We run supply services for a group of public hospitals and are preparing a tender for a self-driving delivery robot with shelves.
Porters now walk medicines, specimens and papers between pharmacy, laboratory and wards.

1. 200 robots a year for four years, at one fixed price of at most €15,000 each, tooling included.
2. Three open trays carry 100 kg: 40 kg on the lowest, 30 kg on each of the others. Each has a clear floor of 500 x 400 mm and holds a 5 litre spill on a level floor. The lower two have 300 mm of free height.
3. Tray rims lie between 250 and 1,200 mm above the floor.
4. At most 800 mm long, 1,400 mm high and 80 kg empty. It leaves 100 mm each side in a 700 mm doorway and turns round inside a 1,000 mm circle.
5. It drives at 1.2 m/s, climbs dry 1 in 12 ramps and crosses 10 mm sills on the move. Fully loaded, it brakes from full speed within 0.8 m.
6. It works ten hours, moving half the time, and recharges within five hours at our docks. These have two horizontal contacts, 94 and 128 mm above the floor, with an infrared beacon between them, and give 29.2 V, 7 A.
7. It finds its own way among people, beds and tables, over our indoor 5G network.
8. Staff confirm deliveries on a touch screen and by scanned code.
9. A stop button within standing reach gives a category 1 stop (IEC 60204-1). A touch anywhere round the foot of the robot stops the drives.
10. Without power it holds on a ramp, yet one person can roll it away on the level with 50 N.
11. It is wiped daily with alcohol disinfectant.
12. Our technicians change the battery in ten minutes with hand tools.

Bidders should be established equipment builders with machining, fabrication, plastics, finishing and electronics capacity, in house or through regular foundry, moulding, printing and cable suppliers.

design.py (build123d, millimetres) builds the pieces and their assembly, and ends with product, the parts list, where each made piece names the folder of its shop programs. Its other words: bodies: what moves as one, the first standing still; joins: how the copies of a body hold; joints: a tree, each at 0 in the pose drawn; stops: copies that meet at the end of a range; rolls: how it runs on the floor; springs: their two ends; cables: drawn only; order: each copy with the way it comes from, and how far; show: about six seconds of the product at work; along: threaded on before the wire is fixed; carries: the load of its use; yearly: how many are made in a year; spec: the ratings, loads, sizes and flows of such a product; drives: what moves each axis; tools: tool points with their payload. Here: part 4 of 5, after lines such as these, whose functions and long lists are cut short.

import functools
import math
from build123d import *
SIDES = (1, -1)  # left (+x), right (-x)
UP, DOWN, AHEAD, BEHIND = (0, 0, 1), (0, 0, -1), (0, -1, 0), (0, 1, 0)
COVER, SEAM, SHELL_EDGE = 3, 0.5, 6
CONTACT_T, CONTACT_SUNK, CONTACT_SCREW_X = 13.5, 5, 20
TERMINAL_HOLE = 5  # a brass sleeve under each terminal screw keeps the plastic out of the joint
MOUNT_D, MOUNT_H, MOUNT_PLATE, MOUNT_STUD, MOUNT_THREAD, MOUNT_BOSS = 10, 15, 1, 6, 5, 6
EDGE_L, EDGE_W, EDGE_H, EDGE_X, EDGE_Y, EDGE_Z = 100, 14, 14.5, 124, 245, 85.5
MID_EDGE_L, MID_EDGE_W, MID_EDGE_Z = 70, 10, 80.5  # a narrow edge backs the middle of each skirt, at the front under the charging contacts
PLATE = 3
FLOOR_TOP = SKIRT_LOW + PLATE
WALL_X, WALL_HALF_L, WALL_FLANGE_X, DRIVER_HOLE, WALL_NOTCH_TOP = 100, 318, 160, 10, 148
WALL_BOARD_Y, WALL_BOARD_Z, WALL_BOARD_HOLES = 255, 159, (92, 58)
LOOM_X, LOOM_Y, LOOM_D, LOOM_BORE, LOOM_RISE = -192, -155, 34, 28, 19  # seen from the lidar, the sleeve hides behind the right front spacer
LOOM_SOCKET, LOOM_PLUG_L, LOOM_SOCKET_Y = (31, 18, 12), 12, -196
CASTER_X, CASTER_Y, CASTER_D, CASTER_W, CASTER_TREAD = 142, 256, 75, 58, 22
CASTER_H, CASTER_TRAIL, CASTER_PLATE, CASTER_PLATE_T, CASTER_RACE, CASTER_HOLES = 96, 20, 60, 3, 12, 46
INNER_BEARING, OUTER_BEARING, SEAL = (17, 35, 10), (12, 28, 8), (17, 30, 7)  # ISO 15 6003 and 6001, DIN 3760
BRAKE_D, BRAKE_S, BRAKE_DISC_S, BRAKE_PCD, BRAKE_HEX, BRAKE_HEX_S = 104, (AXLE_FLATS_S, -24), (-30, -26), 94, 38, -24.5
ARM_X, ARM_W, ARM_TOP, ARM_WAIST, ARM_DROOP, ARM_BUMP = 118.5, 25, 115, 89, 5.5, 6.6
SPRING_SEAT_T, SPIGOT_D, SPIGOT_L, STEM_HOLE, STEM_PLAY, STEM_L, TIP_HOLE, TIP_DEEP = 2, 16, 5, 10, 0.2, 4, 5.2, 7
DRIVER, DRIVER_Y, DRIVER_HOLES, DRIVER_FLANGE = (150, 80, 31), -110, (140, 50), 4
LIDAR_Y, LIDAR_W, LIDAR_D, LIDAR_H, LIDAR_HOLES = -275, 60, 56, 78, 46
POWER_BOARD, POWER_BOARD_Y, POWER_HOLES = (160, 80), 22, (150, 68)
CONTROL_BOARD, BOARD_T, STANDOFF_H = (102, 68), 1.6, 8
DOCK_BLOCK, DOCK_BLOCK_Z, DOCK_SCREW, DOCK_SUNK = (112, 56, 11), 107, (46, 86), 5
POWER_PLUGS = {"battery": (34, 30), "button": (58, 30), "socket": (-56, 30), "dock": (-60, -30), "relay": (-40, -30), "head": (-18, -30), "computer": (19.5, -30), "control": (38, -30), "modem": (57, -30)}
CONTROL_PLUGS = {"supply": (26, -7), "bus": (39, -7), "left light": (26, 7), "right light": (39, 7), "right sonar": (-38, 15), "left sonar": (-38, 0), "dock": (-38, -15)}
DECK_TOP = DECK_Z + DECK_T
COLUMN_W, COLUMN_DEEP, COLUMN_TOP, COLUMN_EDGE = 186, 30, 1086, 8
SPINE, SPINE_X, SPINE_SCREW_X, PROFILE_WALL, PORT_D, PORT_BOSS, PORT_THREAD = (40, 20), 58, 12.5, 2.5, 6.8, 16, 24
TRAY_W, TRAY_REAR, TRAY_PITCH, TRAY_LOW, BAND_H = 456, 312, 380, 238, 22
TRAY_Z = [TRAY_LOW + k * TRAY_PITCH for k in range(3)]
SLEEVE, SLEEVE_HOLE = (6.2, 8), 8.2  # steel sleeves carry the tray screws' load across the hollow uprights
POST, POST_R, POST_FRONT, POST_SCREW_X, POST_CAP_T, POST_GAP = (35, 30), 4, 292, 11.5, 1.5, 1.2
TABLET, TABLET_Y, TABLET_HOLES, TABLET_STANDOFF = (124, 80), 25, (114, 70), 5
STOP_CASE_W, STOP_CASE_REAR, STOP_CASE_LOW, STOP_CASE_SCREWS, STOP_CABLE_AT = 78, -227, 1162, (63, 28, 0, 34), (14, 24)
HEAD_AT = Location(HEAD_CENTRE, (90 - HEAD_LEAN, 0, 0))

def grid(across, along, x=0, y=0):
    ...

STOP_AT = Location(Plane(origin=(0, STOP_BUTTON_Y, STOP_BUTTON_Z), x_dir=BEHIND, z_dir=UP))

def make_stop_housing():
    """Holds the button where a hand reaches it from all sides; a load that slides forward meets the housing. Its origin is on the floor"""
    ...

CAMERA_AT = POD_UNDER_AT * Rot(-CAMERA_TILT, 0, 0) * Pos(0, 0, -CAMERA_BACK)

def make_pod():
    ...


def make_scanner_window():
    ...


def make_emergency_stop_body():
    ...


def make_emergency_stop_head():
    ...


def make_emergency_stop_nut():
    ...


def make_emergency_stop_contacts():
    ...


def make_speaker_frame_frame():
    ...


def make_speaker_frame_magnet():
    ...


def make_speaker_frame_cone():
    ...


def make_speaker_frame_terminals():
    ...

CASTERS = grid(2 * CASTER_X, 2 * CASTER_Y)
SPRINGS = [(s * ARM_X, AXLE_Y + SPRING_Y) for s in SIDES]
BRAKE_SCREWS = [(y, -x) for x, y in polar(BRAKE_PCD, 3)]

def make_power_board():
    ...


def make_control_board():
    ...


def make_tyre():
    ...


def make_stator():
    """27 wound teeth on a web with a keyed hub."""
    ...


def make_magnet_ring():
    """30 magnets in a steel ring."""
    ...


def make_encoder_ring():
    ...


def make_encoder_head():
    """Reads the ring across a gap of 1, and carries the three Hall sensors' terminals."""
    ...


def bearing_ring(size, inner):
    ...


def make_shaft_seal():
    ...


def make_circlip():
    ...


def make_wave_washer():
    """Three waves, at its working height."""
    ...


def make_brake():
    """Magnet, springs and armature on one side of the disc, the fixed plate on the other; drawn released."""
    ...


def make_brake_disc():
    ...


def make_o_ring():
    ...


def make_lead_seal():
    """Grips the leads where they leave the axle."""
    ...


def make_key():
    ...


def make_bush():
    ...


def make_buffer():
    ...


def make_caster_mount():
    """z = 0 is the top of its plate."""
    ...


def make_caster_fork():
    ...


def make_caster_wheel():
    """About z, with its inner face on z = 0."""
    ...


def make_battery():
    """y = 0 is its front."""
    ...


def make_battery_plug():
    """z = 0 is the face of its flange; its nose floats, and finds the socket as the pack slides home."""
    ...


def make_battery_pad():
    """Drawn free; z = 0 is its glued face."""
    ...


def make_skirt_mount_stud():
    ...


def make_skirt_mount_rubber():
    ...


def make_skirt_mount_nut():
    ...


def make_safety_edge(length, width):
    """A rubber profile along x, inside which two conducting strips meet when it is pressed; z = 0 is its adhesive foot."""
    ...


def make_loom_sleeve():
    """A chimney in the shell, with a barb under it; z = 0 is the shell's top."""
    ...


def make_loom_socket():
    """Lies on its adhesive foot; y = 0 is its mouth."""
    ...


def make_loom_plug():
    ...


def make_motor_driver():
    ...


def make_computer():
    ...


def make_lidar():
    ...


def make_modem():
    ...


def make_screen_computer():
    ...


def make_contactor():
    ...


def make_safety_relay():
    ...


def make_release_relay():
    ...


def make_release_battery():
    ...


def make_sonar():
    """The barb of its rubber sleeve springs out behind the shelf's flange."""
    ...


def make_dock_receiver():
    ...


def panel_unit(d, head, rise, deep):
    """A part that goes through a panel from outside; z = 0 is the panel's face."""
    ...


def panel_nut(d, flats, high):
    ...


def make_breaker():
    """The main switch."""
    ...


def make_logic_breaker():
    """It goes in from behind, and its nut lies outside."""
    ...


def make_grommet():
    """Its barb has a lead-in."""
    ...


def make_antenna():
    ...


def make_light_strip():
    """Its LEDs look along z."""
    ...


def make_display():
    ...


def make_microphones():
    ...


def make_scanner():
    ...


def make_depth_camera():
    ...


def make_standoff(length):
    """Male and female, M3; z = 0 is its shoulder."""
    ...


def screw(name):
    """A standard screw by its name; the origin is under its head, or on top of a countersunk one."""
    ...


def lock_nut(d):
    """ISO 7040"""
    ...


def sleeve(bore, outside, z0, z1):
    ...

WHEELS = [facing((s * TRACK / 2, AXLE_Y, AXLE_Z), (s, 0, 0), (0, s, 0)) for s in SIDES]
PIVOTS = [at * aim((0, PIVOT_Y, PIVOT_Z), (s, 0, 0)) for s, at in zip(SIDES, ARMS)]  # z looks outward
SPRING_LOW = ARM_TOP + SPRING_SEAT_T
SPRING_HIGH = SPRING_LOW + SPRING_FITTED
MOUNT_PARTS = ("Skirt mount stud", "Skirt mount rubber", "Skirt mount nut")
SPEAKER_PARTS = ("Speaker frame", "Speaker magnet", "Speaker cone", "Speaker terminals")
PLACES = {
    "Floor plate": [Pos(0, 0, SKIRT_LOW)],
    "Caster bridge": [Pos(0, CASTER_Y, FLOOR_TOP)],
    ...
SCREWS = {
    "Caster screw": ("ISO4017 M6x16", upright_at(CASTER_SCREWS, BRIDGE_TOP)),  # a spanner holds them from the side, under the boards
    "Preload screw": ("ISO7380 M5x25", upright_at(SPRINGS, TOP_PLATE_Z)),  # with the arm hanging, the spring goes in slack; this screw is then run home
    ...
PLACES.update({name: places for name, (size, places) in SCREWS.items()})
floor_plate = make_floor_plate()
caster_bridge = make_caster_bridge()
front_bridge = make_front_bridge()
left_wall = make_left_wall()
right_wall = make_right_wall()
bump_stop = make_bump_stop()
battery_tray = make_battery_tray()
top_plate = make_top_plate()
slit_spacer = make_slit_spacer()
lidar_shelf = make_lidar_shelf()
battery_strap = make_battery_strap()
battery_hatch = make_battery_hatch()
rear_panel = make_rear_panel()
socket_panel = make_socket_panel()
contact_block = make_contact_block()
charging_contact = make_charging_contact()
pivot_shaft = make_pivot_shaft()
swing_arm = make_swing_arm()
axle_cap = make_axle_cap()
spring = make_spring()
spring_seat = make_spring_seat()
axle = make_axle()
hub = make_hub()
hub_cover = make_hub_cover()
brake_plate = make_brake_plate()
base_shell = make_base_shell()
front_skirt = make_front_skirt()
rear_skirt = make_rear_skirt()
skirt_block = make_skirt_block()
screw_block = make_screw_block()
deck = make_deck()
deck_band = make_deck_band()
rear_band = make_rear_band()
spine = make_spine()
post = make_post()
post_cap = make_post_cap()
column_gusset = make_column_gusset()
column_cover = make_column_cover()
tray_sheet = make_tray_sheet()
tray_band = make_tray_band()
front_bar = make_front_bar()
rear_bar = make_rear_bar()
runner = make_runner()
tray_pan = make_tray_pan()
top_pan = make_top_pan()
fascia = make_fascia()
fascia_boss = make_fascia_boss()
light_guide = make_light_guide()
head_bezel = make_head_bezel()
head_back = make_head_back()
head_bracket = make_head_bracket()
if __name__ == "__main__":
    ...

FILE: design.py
    stop_housing = make_stop_housing()
    pod = make_pod()
    scanner_window = make_scanner_window()
    power_board = make_power_board()
    control_board = make_control_board()
    tyre = make_tyre()
    stator = make_stator()
    magnet_ring = make_magnet_ring()
    encoder_ring = make_encoder_ring()
    encoder_head = make_encoder_head()
    key = make_key()
    brake = make_brake()
    brake_disc = make_brake_disc()
    inboard_bearing_inner = bearing_ring(INNER_BEARING, True)
    inboard_bearing_outer = bearing_ring(INNER_BEARING, False)
    outboard_bearing_inner = bearing_ring(OUTER_BEARING, True)
    outboard_bearing_outer = bearing_ring(OUTER_BEARING, False)
    wave_washer = make_wave_washer()
    circlip = make_circlip()
    shaft_seal = make_shaft_seal()
    lead_seal = make_lead_seal()
    o_ring = make_o_ring()
    pivot_bush = make_bush()
    pivot_washer = sleeve(8.4, 24, 0, 2)
    caster_nut = lock_nut(6)
    top_plate_nut = lock_nut(5)
    spine_sleeve = sleeve(*SLEEVE, -SPINE[1], 0)
    post_sleeve = sleeve(*SLEEVE, -POST[1], 0)
    buffer = make_buffer()
    caster_mount = make_caster_mount()
    caster_fork = make_caster_fork()
    caster_wheel = make_caster_wheel()
    battery = make_battery()
    battery_plug = make_battery_plug()
    terminal_sleeve = sleeve(3.2, TERMINAL_HOLE - 0.05, 0, DOCK_BLOCK[2] - CONTACT_SUNK)
    battery_pad = make_battery_pad()
    skirt_mount_stud = make_skirt_mount_stud()
    skirt_mount_rubber = make_skirt_mount_rubber()
    skirt_mount_nut = make_skirt_mount_nut()
    safety_edge = make_safety_edge(EDGE_L, EDGE_W)
    middle_safety_edge = make_safety_edge(MID_EDGE_L, MID_EDGE_W)
    loom_socket = make_loom_socket()
    loom_plug = make_loom_plug()
    loom_sleeve = make_loom_sleeve()
    motor_driver = make_motor_driver()
    navigation_computer = make_computer()
    lidar = make_lidar()
    lidar_collar = sleeve(LIDAR_D, LIDAR_D + 8, 0, PLATE + COVER)
    modem = make_modem()
    antenna = make_antenna()
    contactor = make_contactor()
    safety_relay = make_safety_relay()
    release_relay = make_release_relay()
    release_battery = make_release_battery()
    release_button = panel_unit(16, 18, 3, 18)
    release_button_nut = panel_nut(16, 19, 3)
    speaker_frame = make_speaker_frame_frame()
    speaker_magnet = make_speaker_frame_magnet()
    speaker_cone = make_speaker_frame_cone()
    speaker_terminals = make_speaker_frame_terminals()
    ultrasonic_sensor = make_sonar()
    docking_receiver = make_dock_receiver()
    power_button = panel_unit(16, 18, 3, 28)
    breaker = make_breaker()
    logic_breaker = make_logic_breaker()
    charging_socket = panel_unit(16, 19, 6, 16)
    power_button_nut = panel_nut(16, 19, 3)
    charging_socket_nut = panel_nut(16, 19, 3)
    breaker_nut = panel_nut(12, 15, 3)
    logic_breaker_nut = panel_nut(12, 15, 3)
    grommet = make_grommet()
    light_strip = make_light_strip()
    touch_display = make_display()
    microphone_array = make_microphones()
    screen_computer = make_screen_computer()
    code_scanner = make_scanner()
    depth_camera = make_depth_camera()
    stop_button_body = make_emergency_stop_body()
    stop_button_head = make_emergency_stop_head()
    stop_button_contacts = make_emergency_stop_contacts()
    stop_button_nut = make_emergency_stop_nut()
    board_standoff = make_standoff(STANDOFF_H)
    head_standoff = make_standoff(TABLET_STANDOFF)
    bezel_insert = sleeve(3, 4, -6, 0)
    mount_insert = sleeve(4, 5, -6, 0)
    assembly = Compound(children=[
        *[at * floor_plate for at in PLACES["Floor plate"]],  # Floor plate
        *[at * caster_bridge for at in PLACES["Caster bridge"]],  # Caster bridge
        *[at * front_bridge for at in PLACES["Front bridge"]],  # Front bridge
        *[at * left_wall for at in PLACES["Left wall"]],  # Left wall
        *[at * right_wall for at in PLACES["Right wall"]],  # Right wall
        *[at * bump_stop for at in PLACES["Bump stop"]],  # Bump stop
        *[at * battery_tray for at in PLACES["Battery tray"]],  # Battery tray
        *[at * top_plate for at in PLACES["Top plate"]],  # Top plate
        *[at * slit_spacer for at in PLACES["Slit spacer"]],  # Slit spacer
        *[at * lidar_shelf for at in PLACES["Lidar shelf"]],  # Lidar shelf
        *[at * battery_strap for at in PLACES["Battery strap"]],  # Battery strap
        *[at * battery_hatch for at in PLACES["Battery hatch"]],  # Battery hatch
        *[at * rear_panel for at in PLACES["Rear panel"]],  # Rear panel
        *[at * socket_panel for at in PLACES["Socket panel"]],  # Socket panel
        *[at * contact_block for at in PLACES["Contact block"]],  # Contact block
        *[at * charging_contact for at in PLACES["Charging contact"]],  # Charging contact
        *[at * pivot_shaft for at in PLACES["Pivot shaft"]],  # Pivot shaft
        *[at * swing_arm for at in PLACES["Swing arm"]],  # Swing arm
        *[at * axle_cap for at in PLACES["Axle cap"]],  # Axle cap
        *[at * spring for at in PLACES["Spring"]],  # Spring
        *[at * spring_seat for at in PLACES["Spring seat"]],  # Spring seat
        *[at * axle for at in PLACES["Axle"]],  # Axle
        *[at * hub for at in PLACES["Hub"]],  # Hub
        *[at * hub_cover for at in PLACES["Hub cover"]],  # Hub cover
        *[at * brake_plate for at in PLACES["Brake plate"]],  # Brake plate
        *[at * base_shell for at in PLACES["Base shell"]],  # Base shell
        *[at * front_skirt for at in PLACES["Front skirt"]],  # Front skirt
        *[at * rear_skirt for at in PLACES["Rear skirt"]],  # Rear skirt
        *[at * skirt_block for at in PLACES["Skirt block"]],  # Skirt block
        *[at * screw_block for at in PLACES["Screw block"]],  # Screw block
        *[at * deck for at in PLACES["Deck"]],  # Deck
        *[at * deck_band for at in PLACES["Deck band"]],  # Deck band
        *[at * rear_band for at in PLACES["Rear band"]],  # Rear band
        *[at * spine for at in PLACES["Spine"]],  # Spine
        *[at * post for at in PLACES["Post"]],  # Post
        *[at * post_cap for at in PLACES["Post cap"]],  # Post cap
        *[at * column_gusset for at in PLACES["Column gusset"]],  # Column gusset
        *[at * column_cover for at in PLACES["Column cover"]],  # Column cover
        *[at * tray_sheet for at in PLACES["Tray sheet"]],  # Tray sheet
        *[at * tray_band for at in PLACES["Tray band"]],  # Tray band
        *[at * front_bar for at in PLACES["Front bar"]],  # Front bar
        *[at * rear_bar for at in PLACES["Rear bar"]],  # Rear bar
        *[at * runner for at in PLACES["Runner"]],  # Runner
        *[at * tray_pan for at in PLACES["Tray pan"]],  # Tray pan
        *[at * top_pan for at in PLACES["Top pan"]],  # Top pan
        *[at * fascia for at in PLACES["Fascia"]],  # Fascia
        *[at * fascia_boss for at in PLACES["Fascia boss"]],  # Fascia boss
        *[at * light_guide for at in PLACES["Light guide"]],  # Light guide
        *[at * head_bezel for at in PLACES["Head bezel"]],  # Head bezel
        *[at * head_back for at in PLACES["Head back"]],  # Head back
        *[at * head_bracket for at in PLACES["Head bracket"]],  # Head bracket
        *[at * stop_housing for at in PLACES["Stop housing"]],  # Stop housing
        *[at * pod for at in PLACES["Pod"]],  # Pod
        *[at * scanner_window for at in PLACES["Scanner window"]],  # Scanner window
        *[at * power_board for at in PLACES["Power board"]],  # Power board
        *[at * control_board for at in PLACES["Control board"]],  # Control board
        *[at * tyre for at in PLACES["Tyre"]],  # Tyre
        *[at * stator for at in PLACES["Stator"]],  # Stator
        *[at * magnet_ring for at in PLACES["Magnet ring"]],  # Magnet ring
        *[at * encoder_ring for at in PLACES["Encoder ring"]],  # Encoder ring
        *[at * encoder_head for at in PLACES["Encoder head"]],  # Encoder head
        *[at * key for at in PLACES["Key"]],  # Key
        *[at * brake for at in PLACES["Brake"]],  # Brake
        *[at * brake_disc for at in PLACES["Brake disc"]],  # Brake disc
        *[at * inboard_bearing_inner for at in PLACES["Inboard bearing inner"]],  # Inboard bearing inner
        *[at * inboard_bearing_outer for at in PLACES["Inboard bearing outer"]],  # Inboard bearing outer
        *[at * outboard_bearing_inner for at in PLACES["Outboard bearing inner"]],  # Outboard bearing inner
        *[at * outboard_bearing_outer for at in PLACES["Outboard bearing outer"]],  # Outboard bearing outer
        *[at * wave_washer for at in PLACES["Wave washer"]],  # Wave washer
        *[at * circlip for at in PLACES["Circlip"]],  # Circlip
        *[at * shaft_seal for at in PLACES["Shaft seal"]],  # Shaft seal
        *[at * lead_seal for at in PLACES["Lead seal"]],  # Lead seal
        *[at * o_ring for at in PLACES["O-ring"]],  # O-ring
        *[at * pivot_bush for at in PLACES["Pivot bush"]],  # Pivot bush
        *[at * pivot_washer for at in PLACES["Pivot washer"]],  # Pivot washer
        *[at * caster_nut for at in PLACES["Caster nut"]],  # Caster nut
        *[at * top_plate_nut for at in PLACES["Top plate nut"]],  # Top plate nut
        *[at * spine_sleeve for at in PLACES["Spine sleeve"]],  # Spine sleeve
        *[at * post_sleeve for at in PLACES["Post sleeve"]],  # Post sleeve
        *[at * buffer for at in PLACES["Buffer"]],  # Buffer
        *[at * caster_mount for at in PLACES["Caster mount"]],  # Caster mount
        *[at * caster_fork for at in PLACES["Caster fork"]],  # Caster fork
        *[at * caster_wheel for at in PLACES["Caster wheel"]],  # Caster wheel
        *[at * battery for at in PLACES["Battery"]],  # Battery
        *[at * battery_plug for at in PLACES["Battery plug"]],  # Battery plug
        *[at * terminal_sleeve for at in PLACES["Terminal sleeve"]],  # Terminal sleeve
        *[at * battery_pad for at in PLACES["Battery pad"]],  # Battery pad
        *[at * skirt_mount_stud for at in PLACES["Skirt mount stud"]],  # Skirt mount stud
        *[at * skirt_mount_rubber for at in PLACES["Skirt mount rubber"]],  # Skirt mount rubber
        *[at * skirt_mount_nut for at in PLACES["Skirt mount nut"]],  # Skirt mount nut
        *[at * safety_edge for at in PLACES["Safety edge"]],  # Safety edge
        *[at * middle_safety_edge for at in PLACES["Middle safety edge"]],  # Middle safety edge
        *[at * loom_socket for at in PLACES["Loom socket"]],  # Loom socket
        *[at * loom_plug for at in PLACES["Loom plug"]],  # Loom plug
        *[at * loom_sleeve for at in PLACES["Loom sleeve"]],  # Loom sleeve
        *[at * motor_driver for at in PLACES["Motor driver"]],  # Motor driver
        *[at * navigation_computer for at in PLACES["Navigation computer"]],  # Navigation computer
        *[at * lidar for at in PLACES["Lidar"]],  # Lidar
        *[at * lidar_collar for at in PLACES["Lidar collar"]],  # Lidar collar
        *[at * modem for at in PLACES["Modem"]],  # Modem
        *[at * antenna for at in PLACES["Antenna"]],  # Antenna
        *[at * contactor for at in PLACES["Contactor"]],  # Contactor
        *[at * safety_relay for at in PLACES["Safety relay"]],  # Safety relay
        *[at * release_relay for at in PLACES["Release relay"]],  # Release relay
        *[at * release_battery for at in PLACES["Release battery"]],  # Release battery
        *[at * release_button for at in PLACES["Release button"]],  # Release button
        *[at * release_button_nut for at in PLACES["Release button nut"]],  # Release button nut
        *[at * speaker_frame for at in PLACES["Speaker frame"]],  # Speaker frame
        *[at * speaker_magnet for at in PLACES["Speaker magnet"]],  # Speaker magnet
        *[at * speaker_cone for at in PLACES["Speaker cone"]],  # Speaker cone
        *[at * speaker_terminals for at in PLACES["Speaker terminals"]],  # Speaker terminals
        *[at * ultrasonic_sensor for at in PLACES["Ultrasonic sensor"]],  # Ultrasonic sensor
        *[at * docking_receiver for at in PLACES["Docking receiver"]],  # Docking receiver
        *[at * power_button for at in PLACES["Power button"]],  # Power button
        *[at * breaker for at in PLACES["Breaker"]],  # Breaker
        *[at * logic_breaker for at in PLACES["Logic breaker"]],  # Logic breaker
        *[at * charging_socket for at in PLACES["Charging socket"]],  # Charging socket
        *[at * power_button_nut for at in PLACES["Power button nut"]],  # Power button nut
        *[at * charging_socket_nut for at in PLACES["Charging socket nut"]],  # Charging socket nut
        *[at * breaker_nut for at in PLACES["Breaker nut"]],  # Breaker nut
        *[at * logic_breaker_nut for at in PLACES["Logic breaker nut"]],  # Logic breaker nut
        *[at * grommet for at in PLACES["Grommet"]],  # Grommet
        *[at * light_strip for at in PLACES["Light strip"]],  # Light strip
        *[at * touch_display for at in PLACES["Touch display"]],  # Touch display
        *[at * microphone_array for at in PLACES["Microphone array"]],  # Microphone array
        *[at * screen_computer for at in PLACES["Screen computer"]],  # Screen computer
        *[at * code_scanner for at in PLACES["Code scanner"]],  # Code scanner
        *[at * depth_camera for at in PLACES["Depth camera"]],  # Depth camera
        *[at * stop_button_body for at in PLACES["Stop button body"]],  # Stop button body
        *[at * stop_button_head for at in PLACES["Stop button head"]],  # Stop button head
        *[at * stop_button_contacts for at in PLACES["Stop button contacts"]],  # Stop button contacts
        *[at * stop_button_nut for at in PLACES["Stop button nut"]],  # Stop button nut
        *[at * board_standoff for at in PLACES["Board standoff"]],  # Board standoff
        *[at * head_standoff for at in PLACES["Head standoff"]],  # Head standoff
        *[at * bezel_insert for at in PLACES["Bezel insert"]],  # Bezel insert
        *[at * mount_insert for at in PLACES["Mount insert"]],  # Mount insert
        *[at * screw(SCREWS["Caster screw"][0]) for at in PLACES["Caster screw"]],  # Caster screw
        *[at * screw(SCREWS["Preload screw"][0]) for at in PLACES["Preload screw"]],  # Preload screw
        *[at * screw(SCREWS["Pivot screw"][0]) for at in PLACES["Pivot screw"]],  # Pivot screw
        *[at * screw(SCREWS["Cap screw"][0]) for at in PLACES["Cap screw"]],  # Cap screw
        *[at * screw(SCREWS["Hub screw"][0]) for at in PLACES["Hub screw"]],  # Hub screw
        *[at * screw(SCREWS["Buffer screw"][0]) for at in PLACES["Buffer screw"]],  # Buffer screw
        *[at * screw(SCREWS["Brake screw"][0]) for at in PLACES["Brake screw"]],  # Brake screw
        *[at * screw(SCREWS["Battery tray screw"][0]) for at in PLACES["Battery tray screw"]],  # Battery tray screw
        *[at * screw(SCREWS["Battery plug screw"][0]) for at in PLACES["Battery plug screw"]],  # Battery plug screw
        *[at * screw(SCREWS["Strap screw"][0]) for at in PLACES["Strap screw"]],  # Strap screw
        *[at * screw(SCREWS["Driver screw"][0]) for at in PLACES["Driver screw"]],  # Driver screw
        *[at * screw(SCREWS["Computer screw"][0]) for at in PLACES["Computer screw"]],  # Computer screw
        *[at * screw(SCREWS["Hatch screw"][0]) for at in PLACES["Hatch screw"]],  # Hatch screw
        *[at * screw(SCREWS["Speaker screw"][0]) for at in PLACES["Speaker screw"]],  # Speaker screw
        *[at * screw(SCREWS["Lidar screw"][0]) for at in PLACES["Lidar screw"]],  # Lidar screw
        *[at * screw(SCREWS["Shelf screw"][0]) for at in PLACES["Shelf screw"]],  # Shelf screw
        *[at * screw(SCREWS["Board screw"][0]) for at in PLACES["Board screw"]],  # Board screw
        *[at * screw(SCREWS["Relay screw"][0]) for at in PLACES["Relay screw"]],  # Relay screw
        *[at * screw(SCREWS["Release unit screw"][0]) for at in PLACES["Release unit screw"]],  # Release unit screw
        *[at * screw(SCREWS["Contact screw"][0]) for at in PLACES["Contact screw"]],  # Contact screw
        *[at * screw(SCREWS["Contact block screw"][0]) for at in PLACES["Contact block screw"]],  # Contact block screw
        *[at * screw(SCREWS["Spacer screw"][0]) for at in PLACES["Spacer screw"]],  # Spacer screw
        *[at * screw(SCREWS["Top plate screw"][0]) for at in PLACES["Top plate screw"]],  # Top plate screw
        *[at * screw(SCREWS["Shell screw"][0]) for at in PLACES["Shell screw"]],  # Shell screw
        *[at * screw(SCREWS["Shell side screw"][0]) for at in PLACES["Shell side screw"]],  # Shell side screw
        *[at * screw(SCREWS["Skirt screw"][0]) for at in PLACES["Skirt screw"]],  # Skirt screw
        *[at * screw(SCREWS["Skirt end screw"][0]) for at in PLACES["Skirt end screw"]],  # Skirt end screw
        *[at * screw(SCREWS["Skirt block screw"][0]) for at in PLACES["Skirt block screw"]],  # Skirt block screw
        *[at * screw(SCREWS["Deck screw"][0]) for at in PLACES["Deck screw"]],  # Deck screw
        *[at * screw(SCREWS["Upright screw"][0]) for at in PLACES["Upright screw"]],  # Upright screw
        *[at * screw(SCREWS["Band screw"][0]) for at in PLACES["Band screw"]],  # Band screw
        *[at * screw(SCREWS["Gusset foot screw"][0]) for at in PLACES["Gusset foot screw"]],  # Gusset foot screw
        *[at * screw(SCREWS["Gusset screw"][0]) for at in PLACES["Gusset screw"]],  # Gusset screw
        *[at * screw(SCREWS["Front tray screw"][0]) for at in PLACES["Front tray screw"]],  # Front tray screw
        *[at * screw(SCREWS["Rear tray screw"][0]) for at in PLACES["Rear tray screw"]],  # Rear tray screw
        *[at * screw(SCREWS["Pan screw"][0]) for at in PLACES["Pan screw"]],  # Pan screw
        *[at * screw(SCREWS["Cover screw"][0]) for at in PLACES["Cover screw"]],  # Cover screw
        *[at * screw(SCREWS["Fascia screw"][0]) for at in PLACES["Fascia screw"]],  # Fascia screw
        *[at * screw(SCREWS["Bracket screw"][0]) for at in PLACES["Bracket screw"]],  # Bracket screw
        *[at * screw(SCREWS["Mount screw"][0]) for at in PLACES["Mount screw"]],  # Mount screw
        *[at * screw(SCREWS["Stop housing screw"][0]) for at in PLACES["Stop housing screw"]],  # Stop housing screw
        *[at * screw(SCREWS["Screen computer screw"][0]) for at in PLACES["Screen computer screw"]],  # Screen computer screw
        *[at * screw(SCREWS["Bezel screw"][0]) for at in PLACES["Bezel screw"]],  # Bezel screw
        *[at * screw(SCREWS["Display screw"][0]) for at in PLACES["Display screw"]],  # Display screw
        *[at * screw(SCREWS["Microphone screw"][0]) for at in PLACES["Microphone screw"]],  # Microphone screw
        *[at * screw(SCREWS["Sensor screw"][0]) for at in PLACES["Sensor screw"]],  # Sensor screw
        *[at * screw(SCREWS["Pod screw"][0]) for at in PLACES["Pod screw"]],  # Pod screw
    ])


# ---------------------------------------------------------------- the product

def each(*names):
    return [f"{name}-{k + 1}" for name in names for k in range(len(PLACES[name]))]


def share(k, of, *names):
    """The copies that belong to the k-th of several like units."""
    return [f"{name}-{n + 1}" for name in names for n in range(len(PLACES[name])) if n * of // len(PLACES[name]) == k]


def xyz(v):
    return [round(c, 4) + 0.0 for c in Vector(v)]


def put(copies, way, travel):
    return {"put": [copies] if isinstance(copies, str) else copies, "from": xyz(Vector(way).normalized()), "travel": travel}


def group(name, first, *steps):
    return {"group": name, "steps": [{"put": [first]}, *steps]}


def axial(copies, travel=None, sign=1):
    """Steps that bring copies in along their own axes, those of one direction together."""
    ways = {}
    for copy in copies:
        name, number = copy.rsplit("-", 1)
        reach = travel or float(SCREWS[name][0].split("x")[1]) + 2
        ways.setdefault((*xyz(sign * Plane(PLACES[name][int(number) - 1]).z_dir), reach), []).append(copy)
    return [put(some, key[:3], key[3]) for key, some in ways.items()]


def made(material, finish):
    return {"material": material, "finish": finish}


def bought(name, material, finish, grams, threads=()):
    return {"bought": name, "material": material, "finish": finish, "grams": grams, **({"threads": list(threads)} if threads else {})}


def thread(male, d, pitch, x, y, z0, z1):
    return {"male": male, "d": d, "pitch": pitch, "from": [x, y, z0], "to": [x, y, z1]}


STEEL, SHEET, ALLOY, EXTRUDED = "mild steel S235", "steel DC01", "aluminium 6061-T6", "aluminium 6063-T6"
WHITE, WHITE_PAINT, GREY, BLACK, BLACK_PAINT = "#f4f4f2 plastic", "#f4f4f2 paint", "#a4a7ab plastic", "black plastic", "black paint"
MADE = {
    **{name: made(STEEL, BLACK_PAINT) for name in ("Floor plate", "Caster bridge", "Front bridge", "Left wall", "Right wall", "Pivot shaft", "Bump stop", "Battery tray", "Battery hatch", "Top plate")},
    **{name: made(SHEET, "zinc steel") for name in ("Lidar shelf", "Battery strap", "Column gusset")},
    "Head bracket": made("aluminium 5052-H32", "aluminium"),
    **{name: made(SHEET, WHITE_PAINT) for name in ("Tray sheet", "Tray band", "Deck band", "Rear band")},
    **{name: made(STEEL, WHITE_PAINT) for name in ("Front bar", "Rear bar", "Runner")},
    "Swing arm": made(ALLOY, "aluminium"),
    "Spring": made("spring steel", "zinc steel"),
    **{name: made(ALLOY, BLACK_PAINT) for name in ("Hub", "Hub cover", "Deck")},
    **{name: made("ABS", WHITE) for name in ("Base shell", "Tray pan", "Top pan", "Fascia", "Fascia boss", "Screw block", "Post cap")},
    **{name: made("ABS", GREY) for name in ("Front skirt", "Rear skirt")},
    **{name: made("PC-ABS", WHITE) for name in ("Head bezel", "Head back")},
    "Pod": made("PA12", WHITE_PAINT),
    "Stop housing": made("PA12", "yellow paint"),
    "Rear panel": made(STEEL, BLACK_PAINT),
    "Slit spacer": made("free-cutting steel 11SMnPb30", "blackened steel"),
    "Contact block": made("acetal (POM)", BLACK),
    "Charging contact": made("brass C360", "nickel"),
    **{name: made("steel C45", "zinc steel") for name in ("Axle cap", "Brake plate")},
    "Axle": made("alloy steel 42CrMo4", "blackened steel"),
    "Spine": made(EXTRUDED, "aluminium"),
    "Post": made(EXTRUDED, WHITE_PAINT),
    "Column cover": made("aluminium 5052-H32", WHITE_PAINT),
    "Light guide": made("acrylic", "#3cc4c8 plastic"),
    "Scanner window": made("acrylic", BLACK),
    "Power board": {"material": "FR4"},
    "Control board": {"material": "FR4"},
    "Socket panel": made(STEEL, BLACK_PAINT),
    "Spring seat": made("free-cutting steel 11SMnPb30", "blackened steel"),
    "Skirt block": made(ALLOY, "aluminium"),
}
MOTOR = "frameless outer-rotor brushless motor 116 x 20, 24 V 150 W, 8 N m, 20 N m peak, Hall sensors, thermistor"
ENCODER = "magnetic ring encoder 56 x 44, 4096 counts, 5 V"
BRAKE = "spring-applied holding brake 104 x 19, hexagon 38, 10 N m, 24 V, 5 W while released"
CASTER = "twin-wheel castor 75, ball race, plate 60 x 60 with four holes for M6, polyurethane treads, 75 kg"
STOP = "emergency stop button 22 mm, 40 mm head, twist release, 2 NC"
SPEAKER = "full-range loudspeaker 78 x 78 x 34, 8 ohm, 10 W"
LOOM = "keyed latching wire-to-wire connector, 16 poles at 3 mm pitch, 5 A, with an adhesive foot"
BUTTON, SOCKET = "latching push button 16 mm, 36 V 2 A", "keyed charging socket 16 mm, 2 poles, 10 A"
BREAKER = "on-off toggle circuit breaker 80 V DC 35 A, hydraulic-magnetic, rated as a switch, with shrouded terminals"
LOGIC_BREAKER = "push-to-reset circuit breaker 32 V 10 A"
RELEASE = "momentary push button 16 mm, 36 V 2 A"
MOUNT = "cylindrical rubber mount 10 x 15, stud M3 x 6 and tapped end M3, 45 Shore A"
UNIT_THREADS = [thread(False, 3, 0.5, 0, e * WALL_BOARD_HOLES[1] / 2, 0, 3) for e in SIDES]
BOUGHT = {
    "Tyre": bought("solid rubber tyre 165 x 45, 70 Shore A", "rubber NR", "black rubber", 340),
    "Stator": bought(MOTOR, "electrical steel M400-50A", "copper", 1050),
    "Magnet ring": bought(MOTOR, "steel", "dark grey paint", 290),
    "Encoder ring": bought(ENCODER, "ferrite", BLACK, 14),
    "Encoder head": bought(ENCODER, "FR4", "green plastic", 4),
    "Key": bought("parallel key DIN 6885 A 4 x 4 x 10", "steel C45", "steel", 1),
    "Brake": bought(BRAKE, "steel", "zinc steel", 760, [thread(False, 4, 0.7, x, y, BRAKE_S[0], BRAKE_S[0] + 8) for x, y in BRAKE_SCREWS]),
    "Brake disc": bought(BRAKE, "bakelite", "dark grey plastic", 40),
    "Wave washer": {**bought("wave spring washer 12 x 18 x 0.2, for 12 mm shaft, 25 N", "spring steel", "blackened steel", 0.2), "flexible": True},
    "Circlip": {**bought("shaft circlip DIN 471 17 x 1, groove 16.2 x 1.1", "spring steel", "blackened steel", 0.8), "flexible": True},
    **{f"Inboard bearing {part}": {"bought": "BEARING 6003"} for part in ("inner", "outer")},
    **{f"Outboard bearing {part}": {"bought": "BEARING 6001"} for part in ("inner", "outer")},
    "Shaft seal": bought("rotary shaft seal 17 x 30 x 7, type A, nbr", "rubber NBR", "black rubber", 5),
    "Lead seal": bought("four-hole cable grommet for a 10 mm bore, one cable of 4 and three of 2.3", "rubber NBR", "black rubber", 0.8),
    "O-ring": {"bought": "ORING 113x2"},
    "Pivot bush": bought("flanged composite bush 20 x 23 x 11.5, flange 30", "bronze", "bronze", 13),
    "Pivot washer": bought("large washer ISO 7093 M8, 24 x 2", "steel", "zinc steel", 6),
    **{f"{name} nut": {"bought": f"ISO7040 M{d}"} for name, d in (("Caster", 6), ("Top plate", 5))},
    **{f"{name} sleeve": bought(f"steel spacer sleeve 8 x 6.2 x {length}", "steel", "zinc steel", round(0.16 * length, 1)) for name, length in (("Spine", SPINE[1]), ("Post", POST[1]))},
    "Buffer": bought("rubber buffer 20 x 10 with steel washer, screw hole M4", "rubber NR", "black rubber", 4),
    "Caster mount": bought(CASTER, "zinc steel", "zinc steel", 170),
    "Caster fork": bought(CASTER, "zinc", BLACK_PAINT, 200),
    "Caster wheel": bought(CASTER, "PA6", "black rubber", 90),
    "Battery": bought("lithium iron phosphate battery 25.6 V 30 Ah, 40 A, with protection board, thermistor and charge gauge on CAN, slide-in case", "ABS", "#23559c plastic", 7100),
    "Battery plug": bought("floating blind-mate drawer connector, two poles of 50 A and four signal pins", "PBT-GF30", BLACK, 35),
    "Terminal sleeve": bought("brass spacer sleeve 5 x 3.2 x 6", "brass", "nickel", 0.6),
    "Battery pad": bought("self-adhesive EPDM foam strip 25 x 6, 60 long", "foam", "black rubber", 1.2),
    "Skirt mount stud": bought(MOUNT, "steel", "zinc steel", 0.9, [thread(True, 3, 0.5, 0, 0, 0, -MOUNT_STUD)]),
    "Skirt mount rubber": bought(MOUNT, "rubber NR", "black rubber", 1),
    "Skirt mount nut": bought(MOUNT, "steel", "zinc steel", 1.4, [thread(False, 3, 0.5, 0, 0, MOUNT_H, MOUNT_H - MOUNT_THREAD)]),
    "Safety edge": bought("self-adhesive safety edge switch 14 x 14.5, 100 long, 24 V, closes at 15 N and 1.5 mm, a lead at each end", "rubber EPDM", "black rubber", 14),
    "Middle safety edge": bought("self-adhesive safety edge switch 10 x 14.5, 70 long, 24 V, closes at 15 N and 1.5 mm, a lead at each end", "rubber EPDM", "black rubber", 7),
    "Loom socket": bought(LOOM, "PA6", BLACK, 6),
    "Loom plug": bought(LOOM, "PA6", BLACK, 4),
    "Loom sleeve": bought("push-in rubber cable sleeve, bore 28, 19 high, for a 34 mm hole in 3 mm sheet", "rubber EPDM", "black rubber", 10),
    "Motor driver": bought("two-channel hub servo driver 24 V, 2 x 15 A, 30 A peak, CAN, with quick-stop input and two brake outputs", "aluminium", BLACK_PAINT, 430,
                           [thread(False, 3, 0.5, x, y, 0, DRIVER_FLANGE) for x, y in grid(*DRIVER_HOLES)]),
    "Navigation computer": bought("fanless navigation computer 12 V 15 W, four cores, Wi-Fi, CAN, with inertial unit and audio amplifier", "aluminium", "aluminium", 650),
    "Lidar": bought("360 degree time-of-flight lidar 25 m, 12 V 3 W", "PC", BLACK, 230, [thread(False, 3, 0.5, x, y, 0, 8) for x, y in grid(LIDAR_HOLES, LIDAR_HOLES)]),
    "Lidar collar": bought("self-adhesive EPDM foam strip 6 x 4, 190 long", "foam", "black rubber", 0.7),
    "Modem": bought("5G router module 5 V 6 W", "FR4", "green plastic", 70),
    "Antenna": bought("adhesive 5G antenna 90 x 18", "FR4", BLACK, 3),
    "Contactor": bought("DC contactor 50 A, economiser coil 9 to 36 V 3 W, with mirror contact and terminal covers", "PBT-GF30", BLACK, 190),
    "Safety relay": bought("two-channel safety relay 19 to 30 V 3 W, with two inputs for 8k2 safety edges, instant contacts and contacts delayed by 2 s", "PC", "yellow plastic", 150),
    "Release relay": bought("flange-mount relay 24 V 1 W, four changeover contacts of 5 A, with suppressor diodes", "PC", BLACK, 45, UNIT_THREADS),
    "Release battery": bought("standby lithium iron phosphate battery 25.6 V 0.6 Ah, with charger for 20 to 30 V, 2 A fuse, protection board and thermistor", "ABS", "#23559c plastic", 190, UNIT_THREADS),
    "Release button": bought(RELEASE, "stainless steel 304", "stainless steel", 14, [thread(True, 16, 1, 0, 0, 0, -10)]),
    "Release button nut": bought(RELEASE, "brass", "nickel", 3, [thread(False, 16, 1, 0, 0, 0, 3)]),
    "Speaker frame": bought(SPEAKER, "zinc steel", "zinc steel", 112),
    "Speaker magnet": bought(SPEAKER, "hard ferrite", "black ferrite", 62),
    "Speaker cone": {**bought(SPEAKER, "paper", "black paper", 3), "flexible": True},
    "Speaker terminals": bought(SPEAKER, "tinned brass on fibre board", "tin", 0.52),
    "Ultrasonic sensor": bought("ultrasonic sensor 40 kHz 5 V in a rubber snap sleeve 14", "rubber EPDM", "black rubber", 5),
    "Docking receiver": bought("infrared docking receiver 5 V, barrel M12 x 1", "PC", BLACK, 3, [thread(True, 12, 1, 0, 0, 0, -14)]),
    "Power button": bought(BUTTON, "stainless steel 304", "stainless steel", 18, [thread(True, 16, 1, 0, 0, 0, -10)]),
    "Power button nut": bought(BUTTON, "brass", "nickel", 3, [thread(False, 16, 1, 0, 0, 0, 3)]),
    "Charging socket": bought(SOCKET, "zinc", "nickel", 14, [thread(True, 16, 1, 0, 0, 0, -10)]),
    "Charging socket nut": bought(SOCKET, "brass", "nickel", 3, [thread(False, 16, 1, 0, 0, 0, 3)]),
    **{name: bought(unit, "PA6", BLACK, grams, [thread(True, 12, 1, 0, 0, -PLATE, 7)]) for name, unit, grams in (("Breaker", BREAKER, 70), ("Logic breaker", LOGIC_BREAKER, 22))},
    **{name: bought(unit, "brass", "nickel", 2, [thread(False, 12, 1, 0, 0, 0, 3)]) for name, unit in (("Breaker nut", BREAKER), ("Logic breaker nut", LOGIC_BREAKER))},
    "Grommet": bought("push-in rubber cable bush, bore 24, for a 30 mm hole in 3 mm sheet", "rubber EPDM", "black rubber", 3),
    "Light strip": bought("adhesive LED strip 12 V 4 W, cyan, 700 long", "FR4", "#9ff0f0 plastic", 18),
    "Touch display": bought("9 inch touch display 1280 x 720, active area 199 x 112 under a wider cover glass, 12 V 5 W", "glass", "#b9d7f2 plastic", 380),
    "Microphone array": bought("linear array of four microphones, 35 pitch, USB 5 V", "FR4", BLACK, 9),
    "Screen computer": bought("Android screen computer 12 V 6 W, four cores", "FR4", "green plastic", 95),
    "Code scanner": bought("code scanner module, USB 5 V 1 W", "PC", BLACK, 22),
    "Depth camera": bought("depth camera module 72 x 50 degrees, USB 5 V 2 W", "PC", BLACK, 16),
    "Stop button body": bought(STOP, "PA6", "yellow plastic", 14, [thread(True, 22, 1.5, 0, 0, -13, -0.5)]),
    "Stop button head": bought(STOP, "PA6", "red plastic", 14),
    "Stop button contacts": bought(STOP, "PA6", "grey plastic", 28),
    "Stop button nut": bought(STOP, "PA6", "grey plastic", 4, [thread(False, 22, 1.5, 0, 0, -8, -2)]),
    **{name: bought(f"male-female hexagon standoff M3 x {h} + 4, brass", "brass", "brass", h / 5, [thread(True, 3, 0.5, 0, 0, 0, -4), thread(False, 3, 0.5, 0, 0, h, max(h - 6, 0.4))])
       for name, h in (("Board standoff", STANDOFF_H), ("Head standoff", TABLET_STANDOFF))},
    "Bezel insert": {"bought": "INSERT M3x6"},
    "Mount insert": {"bought": "INSERT M4x6"},
    **{name: {"bought": size} for name, (size, places) in SCREWS.items()},
}
for name, finish in (("Shell screw", WHITE_PAINT), ("Shell side screw", WHITE_PAINT), ("Skirt screw", "#a4a7ab paint"), ("Skirt end screw", "#a4a7ab paint"), ("Upright screw", "blackened steel"), ("Band screw", "blackened steel")):
    BOUGHT[name]["finish"] = finish

HANDS = ("left", "right")
CORNERS = ("left rear", "left front", "right rear", "right front")
bodies, joints, joins, stops, springs, drives = {"frame": []}, [], [], [], [], []
WALLS, BRIDGES, PANELS = each("Left wall", "Right wall"), each("Caster bridge", "Front bridge"), each("Rear panel", "Socket panel")
order = [{"put": ["Floor plate-1"]}, put(BRIDGES, UP, 40), put(WALLS, UP, 60), put(PANELS, BEHIND, 40),
         put("Pivot shaft-1", (1, 0, 0), 370), put("Bump stop-1", (1, 0, 0), 60), put("Bump stop-2", (-1, 0, 0), 60)]
# The chassis is MAG welded in stitches, none under the middle safety edges, and coated as one.
joins += [[copy, wall, "weld"] for wall in WALLS for copy in ("Floor plate-1", *BRIDGES, "Pivot shaft-1")] + [[bridge, "Floor plate-1", "weld"] for bridge in BRIDGES]
joins += [[a, b, "weld"] for a, b in (*zip(each("Bump stop"), WALLS), *zip(PANELS, WALLS))] + [[panel, BRIDGES[0], "weld"] for panel in PANELS]

for k, (hand, s) in enumerate(zip(HANDS, SIDES)):
    n, out, inward, buffers, seats = k + 1, (s, 0, 0), (-s, 0, 0), share(k, 2, "Buffer"), share(k, 2, "Spring seat")
    bodies[f"{hand} arm"] = [*share(k, 2, "Swing arm", "Axle cap", "Cap screw", "Pivot bush", "Buffer", "Buffer screw", "Axle", "Lead seal", "Key", "Stator", "Encoder head",
                                    "Inboard bearing inner", "Outboard bearing inner", "Wave washer", "Circlip", "Brake", "Brake plate", "Brake screw"), seats[0]]
    bodies[f"{hand} wheel"] = share(k, 2, "Hub", "Hub cover", "Tyre", "Magnet ring", "Encoder ring", "Inboard bearing outer", "Outboard bearing outer", "Shaft seal", "O-ring", "Hub screw", "Brake disc")
    joints += [{"name": f"{hand} suspension", "type": "hinge", "on": "frame", "moves": f"{hand} arm", "at": xyz(PIVOTS[k].position), "axis": [1, 0, 0], "range": [-ARM_DROOP, ARM_BUMP], "holds_by": "load"},
               {"name": f"{hand} drive", "type": "hinge", "on": f"{hand} arm", "moves": f"{hand} wheel", "at": xyz(WHEELS[k].position), "axis": [1, 0, 0]}]
    stops += [{"joint": f"{hand} suspension", "at": ARM_BUMP, "between": [buffers[0], f"Bump stop-{n}"]}, {"joint": f"{hand} suspension", "at": -ARM_DROOP, "between": [buffers[1], "Floor plate-1"]}]
    springs.append({"copy": f"Spring-{n}", "from": ["frame", [*SPRINGS[k], SPRING_HIGH]], "to": [f"{hand} arm", [*SPRINGS[k], SPRING_LOW]]})
    drives.append({"joint": f"{hand} drive", "by": [f"Stator-{n}", f"Magnet ring-{n}"], "rated": 8, "peak": 20, "speed": 834, "brake": True})
    joins += [[f"{a}-{n}", f"{b}-{n}", how] for a, b, how in (
        ("Stator", "Axle", "press"), ("Inboard bearing outer", "Hub cover", "press"), ("Outboard bearing outer", "Hub", "press"), ("Circlip", "Axle", "snap"),
        ("Shaft seal", "Hub cover", "press"), ("Lead seal", "Axle", "press"), ("Magnet ring", "Hub", "glue"), ("Tyre", "Hub", "glue"), ("Encoder ring", "Hub cover", "glue"), ("Encoder head", "Stator", "glue"))]
    joins += [[bush, f"Swing arm-{n}", "press"] for bush in share(k, 2, "Pivot bush")]
    # The bearings are pressed in by their outer rings, and then slide on to the axle.
    order += [
        group(f"{hand} rotor", f"Hub-{n}", put(share(k, 2, "Outboard bearing inner", "Outboard bearing outer"), inward, 50), put(f"Magnet ring-{n}", inward, 45), put(f"Tyre-{n}", inward, 50)),
        group(f"{hand} cover", f"Hub cover-{n}", put(share(k, 2, "Inboard bearing inner", "Inboard bearing outer"), out, 15), put(f"O-ring-{n}", out, 12), put(f"Encoder ring-{n}", out, 10)),
        group(f"{hand} brake", f"Brake plate-{n}", put(share(k, 2, "Brake", "Brake disc"), out, 10), *axial(share(k, 2, "Brake screw"))),
        group(f"{hand} motor", f"Axle-{n}", put(f"Key-{n}", UP, 10), put(f"Stator-{n}", out, 45), put(f"Encoder head-{n}", inward, 20), put(f"Wave washer-{n}", out, 12),
              put(f"@{hand} rotor", out, 60), put(f"@{hand} cover", inward, 70), *axial(share(k, 2, "Hub screw")), put(f"Circlip-{n}", inward, 60), put(f"Shaft seal-{n}", inward, 55),
              put(f"@{hand} brake", inward, 55), put(f"Lead seal-{n}", inward, 10)),
        group(f"{hand} suspension unit", f"Swing arm-{n}", *axial(share(k, 2, "Pivot bush"), 15), *axial(buffers, 10), *axial(share(k, 2, "Buffer screw"))),
        {"put": [f"@{hand} suspension unit"], "path": [[s * 35, 0, 0], [0, 0, 36], [s * 100, 0, 0]]}, put(f"Pivot washer-{n}", out, 10), *axial([f"Pivot screw-{n}"]),
        group(f"{hand} spring", seats[0], put(f"Spring-{n}", UP, 10), put(seats[1], UP, 10)), {"put": [f"@{hand} spring"], "path": [[0, 0, STEM_L + 0.5], [s * 100, 0, 0]]}, *axial([f"Preload screw-{n}"]),
        put(f"@{hand} motor", DOWN, 110), put(f"Axle cap-{n}", DOWN, 20), *axial(share(k, 2, "Cap screw"))]

for k, (corner, (x, y)) in enumerate(zip(CORNERS, CASTERS)):
    fork, twins = f"{corner} caster", share(k, 4, "Caster wheel")
    bodies[fork] = [f"Caster fork-{k + 1}"]
    joints.append({"name": f"{corner} swivel", "type": "hinge", "on": "frame", "moves": fork, "at": [x, y, CASTER_H], "axis": list(UP)})
    for hand, copy in zip(HANDS, twins):
        bodies[f"{fork} {hand} wheel"] = [copy]
        joints.append({"name": f"{fork} {hand} roll", "type": "hinge", "on": fork, "moves": f"{fork} {hand} wheel", "at": [x, y - CASTER_TRAIL, CASTER_D / 2], "axis": [1, 0, 0]})
    order.append({"put": [f"Caster mount-{k + 1}", f"Caster fork-{k + 1}", *twins], "path": [[0, 0, -14], [0, 0, -30]]})
order += [{"put": share(k, 2, "Caster screw"), "path": [[0, 0, 20], [110 * s, 0, 0]]} for k, s in enumerate(SIDES)]
order += [{"put": share(k, 8, "Caster nut"), "path": [[0, 0, -10.2], [14 * SIDES[k % 2], 0, 0], [0, 0, -30]]} for k in range(8)]

bodies["stop button"] = ["Stop button head-1"]
joints.append({"name": "stop button", "type": "slide", "on": "frame", "moves": "stop button", "at": xyz(STOP_AT.position), "axis": list(DOWN), "range": [0, 5], "holds_by": ["Stop button head-1", "Stop button body-1"]})

joins += [[copy, WALLS[n // 2], "snap"] for n, copy in enumerate(each("Grommet"))] + [[copy, "Battery hatch-1", "glue"] for copy in each("Battery pad")]
joins += [[copy, BRIDGES[n // 2] if n < 4 else "Floor plate-1", "glue"] for n, copy in enumerate(each("Safety edge"))]
joins += [[copy, bridge, "glue"] for copy, bridge in zip(each("Middle safety edge"), BRIDGES)]
joins += [[copy, "Lidar shelf-1", "snap"] for copy in each("Ultrasonic sensor")] + [[copy, "Base shell-1", "glue"] for copy in each("Antenna")]
joins += [["Loom sleeve-1", "Base shell-1", "snap"], ["Lidar collar-1", "Lidar-1", "glue"], ["Loom socket-1", "Deck-1", "glue"]]
# Service begins with the main breaker off. The battery comes out with the robot upright: take off the rear skirt and the hatch, four screws each, and
# draw the pack back by its grip; it unplugs itself, and no lead moves. For boards and driver, draw the pack first; then tilt out the lowest pan, unlatch
# the loom, undo four deck screws and lift off the trays as one, then shell and top plate. Motors and casters drop out of their wells. Fascia and
# bezel are unscrewed from behind the column.
order += [
    *axial(each("Grommet"), 12), put("Motor driver-1", UP, 130), *axial(each("Driver screw")), put("Navigation computer-1", UP, 130), *axial(each("Computer screw"), 130),
    group("lidar", "Lidar shelf-1", *axial(each("Ultrasonic sensor"), 16), put("Lidar-1", UP, 20), *axial(each("Lidar screw"))), put("@lidar", UP, 100), *axial(each("Shelf screw")),
    *axial(each("Board standoff"), 8), {"put": each(*SPEAKER_PARTS), "path": [[0, 0, 30], [110, 0, 0]]}, *axial(each("Speaker screw")),
    put("Power board-1", UP, 130), *axial(each("Control board", "Modem", "Contactor", "Safety relay"), 60), *axial(each("Board screw", "Relay screw")),
    put(each("Power button", "Charging socket"), BEHIND, 40),
    *[{"put": each(name), "path": [[0, -free, 0], [100 * s, 0, 0]]} for name, free, s in (("Power button nut", 28, -1), ("Charging socket nut", 16, -1), ("Logic breaker", 15.5, 1), ("Breaker", 24, 1))],
    put(each("Breaker nut", "Logic breaker nut"), BEHIND, 24),
    put(each("Release relay", "Release battery"), UP, 80), *axial(each("Release unit screw")),
    group("battery tray", "Battery tray-1", put("Battery plug-1", AHEAD, 20), *axial(each("Battery plug screw")), put(each("Battery strap"), UP, 20), *axial(each("Strap screw"))),
    put("@battery tray", UP, 110), *axial(each("Battery tray screw")),
    *axial(each("Safety edge", "Middle safety edge"), 20), *[step for k in range(4, 8) for step in axial(share(k, 8, *MOUNT_PARTS), 10)],
    group("contacts", "Contact block-1", put(each("Charging contact", "Docking receiver"), AHEAD, 20), put(each("Terminal sleeve"), BEHIND, 14), *axial(each("Contact screw"))), put("@contacts", AHEAD, 30), *axial(each("Contact block screw")),
    group("top plate", "Top plate-1", put(each("Slit spacer"), UP, 10), *axial(each("Spacer screw"))),
    put("@top plate", UP, 70), *axial(each("Top plate screw")), *[{"put": share(k, 2, "Top plate nut"), "path": [[0, 0, -12], [90 * s, 0, 0]]} for k, s in enumerate(SIDES)],
    group("shell", "Base shell-1", put("Loom sleeve-1", UP, 12), *axial(each("Antenna"), 10)), put("@shell", UP, 170), *axial(each("Shell screw", "Shell side screw")), put("Lidar collar-1", UP, 30),
    group("deck", "Deck-1", put(each("Deck band", "Rear band"), DOWN, 40), *axial(each("Band screw")), put(each("Spine", "Post"), UP, 40), *axial(each("Upright screw")), put(each("Post cap"), UP, 10),
          put("Column gusset-1", AHEAD, 30), *axial(each("Gusset screw", "Gusset foot screw")), *axial(each("Light strip"), 10), put(each("Loom socket", "Loom plug"), UP, 10)),
    put("@deck", UP, 20), *axial(each("Deck screw")), put("Column cover-1", BEHIND, 30)]
joins += [[f"Post cap-{n}", f"Post-{n}", "glue"] for n in (1, 2)] + [[f"Light strip-{n}", f"Spine-{n}", "glue"] for n in (1, 2)]

PANS = each("Tray pan", "Top pan")
for k, pan in enumerate(PANS):
    n, runners, blocks = k + 1, share(k, 3, "Runner"), share(k, 3, "Screw block")
    band, bars, rise = f"Tray band-{n}", [f"Front bar-{n}", f"Rear bar-{n}"], COLUMN_TOP - TRAY_Z[k] + 10
    # The frame is TIG welded and coated as one; the blocks are solvent bonded to the pan.
    joins += [[copy, bar, "weld"] for copy in (band, *runners) for bar in bars] + [[lump, pan, "glue"] for lump in blocks]
    fixing = [put(f"@tray {n}", UP, rise), *axial(share(k, 3, "Spine sleeve", "Post sleeve"), 32), *axial(share(k, 3, "Front tray screw", "Rear tray screw"))]
    order.append(group(f"pan {n}", pan, put(blocks, DOWN, 10)))
    if k:
        joins += [[copy, f"Tray sheet-{k}", "weld"] for copy in (band, *bars, *runners)]
        order += [group(f"tray {n}", f"Tray sheet-{k}", put(band, UP, 30), put(bars, UP, 30), put(runners, UP, 30), put(f"@pan {n}", UP, 30), *axial(share(k - 1, 2, "Pan screw"))), *fixing]
    else:  # the deck closes the lowest frame, and its pan lies loose
        joins += [[pan, runner, "rests"] for runner in runners]
        order += [group(f"tray {n}", band, put(bars, UP, 30), put(runners, UP, 30)), *fixing, put(f"@pan {n}", UP, rise)]

SCREEN_OUT = Plane(HEAD_AT).z_dir
joins += [[copy, "Head bezel-1", "press"] for copy in each("Bezel insert")] + [[copy, "Head back-1", "press"] for copy in each("Mount insert")]
joins += [[copy, "Fascia-1", "glue"] for copy in each("Fascia boss", "Light guide")] + [["Scanner window-1", "Pod-1", "glue"]]
# The stop and release buttons are wired on the bench, and their leads hang down the column; the screen closes the head once loom and pod are plugged in.
order += [
    *axial(each("Cover screw")),
    group("screen", "Head bezel-1", *axial(each("Bezel insert"), 10), put(["Touch display-1", "Microphone array-1"], -SCREEN_OUT, 40), *axial(each("Display screw", "Microphone screw"))),
    group("stop", "Stop housing-1", put("Release button-1", (1, 0, 0), 25), {"put": ["Release button nut-1"], "path": [[-20, 0, 0], [0, -80, 0]]},
          put(["Stop button body-1", "Stop button head-1"], UP, 20), *[{"put": [f"Stop button {part}-1"], "path": [[0, 0, -drop], [0, -80, 0]]} for part, drop in (("nut", 11), ("contacts", 3))]),
    group("head", "Head back-1", *axial(each("Mount insert"), 10), put("@stop", -SCREEN_OUT, 20), *axial(each("Stop housing screw")), put("Head bracket-1", UP, 110), *axial(each("Mount screw")),
          *axial(each("Head standoff"), 8), put("Screen computer-1", SCREEN_OUT, 20), *axial(each("Screen computer screw"))),
    put("@head", UP, 70), *axial(each("Bracket screw")),
    group("pod", "Pod-1", *axial(each("Scanner window"), 10), {"put": ["Depth camera-1"], "path": [xyz(-16 * Plane(CAMERA_AT).z_dir), [0, 45, 0]]}, *axial(share(0, 2, "Sensor screw")),
          *axial(each("Code scanner"), 45, -1), *axial(share(1, 2, "Sensor screw"))),
    group("fascia", "Fascia-1", put(each("Fascia boss"), BEHIND, 30), put("Light guide-1", (1, 0, 0.65), 20), put("Light guide-2", (-1, 0, 0.65), 20), put("@pod", AHEAD, 10), *axial(each("Pod screw"))),
    put("@fascia", AHEAD, 70), *axial(each("Fascia screw")), put("@screen", SCREEN_OUT, 50), *axial(each("Bezel screw"), 35),
    put("Battery-1", BEHIND, 280), group("hatch", "Battery hatch-1", put(each("Battery pad"), AHEAD, 10)), put("@hatch", BEHIND, 40), *axial(each("Hatch screw"))]
for k, (end, way) in enumerate((("Front", AHEAD), ("Rear", BEHIND))):
    for n in (2 * k + 1, 2 * k + 2):
        order += [group(f"skirt mount {n}", f"Skirt block-{n}", put(share(n - 1, 8, *MOUNT_PARTS), DOWN, 10)), put(f"@skirt mount {n}", way, 40)]
    order += [*axial(share(k, 2, "Skirt block screw")), put(f"{end} skirt-1", way, 330)]
order += axial(each("Skirt screw", "Skirt end screw"))

# Rails
#   25.6 V main    battery, its plug, 35 A main breaker; switched off, it leaves every rail but the release dead
#   25.6 V drive   main breaker, contactor, motor driver; 13 A rated, 32 A peak, 4 mm2
#   25.6 V logic   main breaker, 4 mm2 link, 10 A breaker, then 7 A fuse and switch on the power board; 3.5 A, 1.5 mm2
#   25.6 V release release battery with its own 2 A fuse, kept charged from the safety relay's plug; 0.45 A, enough for over an hour
#   12 V base      converter on the power board, 3 A: navigation computer, and through it the lidar
#   12 V head      converter on the power board, 3 A: screen computer, display, control board, light strips
#   5 V            converter on the power board, 2 A: modem; the control board makes its own 5 V for its sensors
#   29.2 V charge  dock contacts or socket, ideal diode and 10 A fuse on the power board, both breakers, battery; 7 A, 1.5 mm2
# Consumers
#   left and right motor            driver's channels 1 and 2, three 1.5 mm2 FEP cores through the axle; 15 A, 30 A peak
#   encoders, Halls, thermistors    driver's channels 1 and 2, encoder cable through the axle
#   left and right brake            driver's brake outputs, over the release relay's resting contacts; they close at a standstill, and whenever the drive rail is dead
#   release button                  release relay's coil, a cable down the column: while it is held, the relay puts both brakes on the release battery,
#                                   after a stop, with a flat or missing pack, and with the main breaker off
#   safety edges, front and rear    safety relay, two chains of five that end in 8k2; a touch or a broken lead acts as the stop button does
#   stop button, both channels      safety relay, stop cable down the column; the computers stay on, and only the screen restarts the drive
#   driver's quick-stop input       safety relay's instant contact, a cable of its own: the motors brake with no computer in the way
#   contactor coil and its mirror   safety relay's delayed contacts, coil cable: after 2 s the rail is dead and the brakes are on (IEC 60204-1, category 1)
#   relay's state, charger sense    control board, over the power board; the robot does not drive while a charger is in its socket
#   battery's gauge and thermistor  navigation computer, CAN
#   lidar, modem, speaker, driver   navigation computer, a cable each
#   ultrasonic, docking, lights     control board, a cable each; CAN to the navigation computer
#   display, microphones, pod       screen computer, a cable each; Ethernet down the column
# The electronics draw 35 W in use, 64 W at most; driving adds 35 W empty and 65 W loaded. On the move for half the time, that is 53 to 67 W of 768 Wh.
# There is no fan.
BEND = 3.4  # diameters


def lead(d, colour, *corners, first=("frame", 0), free=0):
    """A cable round its corners; first names the body that carries its first points, and how many; over the next free points it hangs in a loop."""
    points = [Vector(p) for p in corners]
    ways = [(b - a).normalized() for a, b in zip(points, points[1:])]
    stations = [(points[0], ways[0])]
    for p, a, b in zip(points[1:], ways, ways[1:]):
        reach = BEND * d * math.tan(math.radians(a.get_angle(b)) / 2)
        stations += [(p - a * reach, a), (p + b * reach, b)]
    stations.append((points[-1], ways[-1]))
    del stations[first[1]:first[1] + free]
    return {"d": d, "finish": f"{colour} rubber", "through": [[first[0] if k < first[1] else "frame", xyz(p), xyz(way)] for k, (p, way) in enumerate(stations)]}


def on(place, *points):
    return [(place * Pos(*p)).position for p in points]


def power_plug(name, z, pin=0):
    """From a plug of the power board up to the height z."""
    x, y = POWER_PLUGS[name]
    return [(x + pin, POWER_BOARD_Y + y, FLOOR_TOP + STANDOFF_H + BOARD_T + 6), (x + pin, POWER_BOARD_Y + y, z)]


def control_plug(name, x, y):
    """From a plug of the control board out to x, and along the wall to y."""
    u, v = CONTROL_PLUGS[name]
    z = WALL_BOARD_Z + v
    return [(WALL_X + PLATE + STANDOFF_H + BOARD_T + 6, u - WALL_BOARD_Y, z), (x, u - WALL_BOARD_Y, z), (x, y, z)]


def computer_plug(x, y):
    return [(x, -195, 117), (x, y, 117)]


def loom(d, colour, base, lane, across, *column):
    """Two cables: one up through the sleeve to the loom's plug, and one from its socket under the runners at y = across, and up the column."""
    x, level, low = base[-1][0], DECK_TOP + LOOM_SOCKET[2] / 2, (DECK_TOP + TRAY_LOW) / 2
    return [lead(d, colour, *base, (x, LOOM_Y, level), (x, LOOM_SOCKET_Y + LOOM_PLUG_L, level)),
            lead(d, colour, (x, LOOM_SOCKET_Y - LOOM_SOCKET[1], level), (x, across, low), (lane, across, low), (lane, COLUMN_LANE, low), *column)]


def to_sleeve(y, z, offset):
    """Through the right front grommet at y and z, and out under the loom's sleeve."""
    return [(-80, y, z), (-120, y, z), (-160, LOOM_Y, z), (LOOM_X + offset, LOOM_Y, z)]


def screen_plug(x):
    """Through the bracket and into the row of sockets on the screen computer."""
    return [(x, COLUMN_LANE, 1124), *on(HEAD_AT, (x, -37, TABLET_TOP + 3.4), (x, -13, TABLET_TOP + 3.4))]


def to_stop_housing(s):
    """Up the back of the column, and behind the bracket to a hole in the head's back."""
    x = s * STOP_CABLE_AT[0]
    return [(x, -317, 1020), (x, -317, 1140), *on(HEAD_AT, (x, -2, BEHIND_BRACKET), (x, 26, BEHIND_BRACKET))]
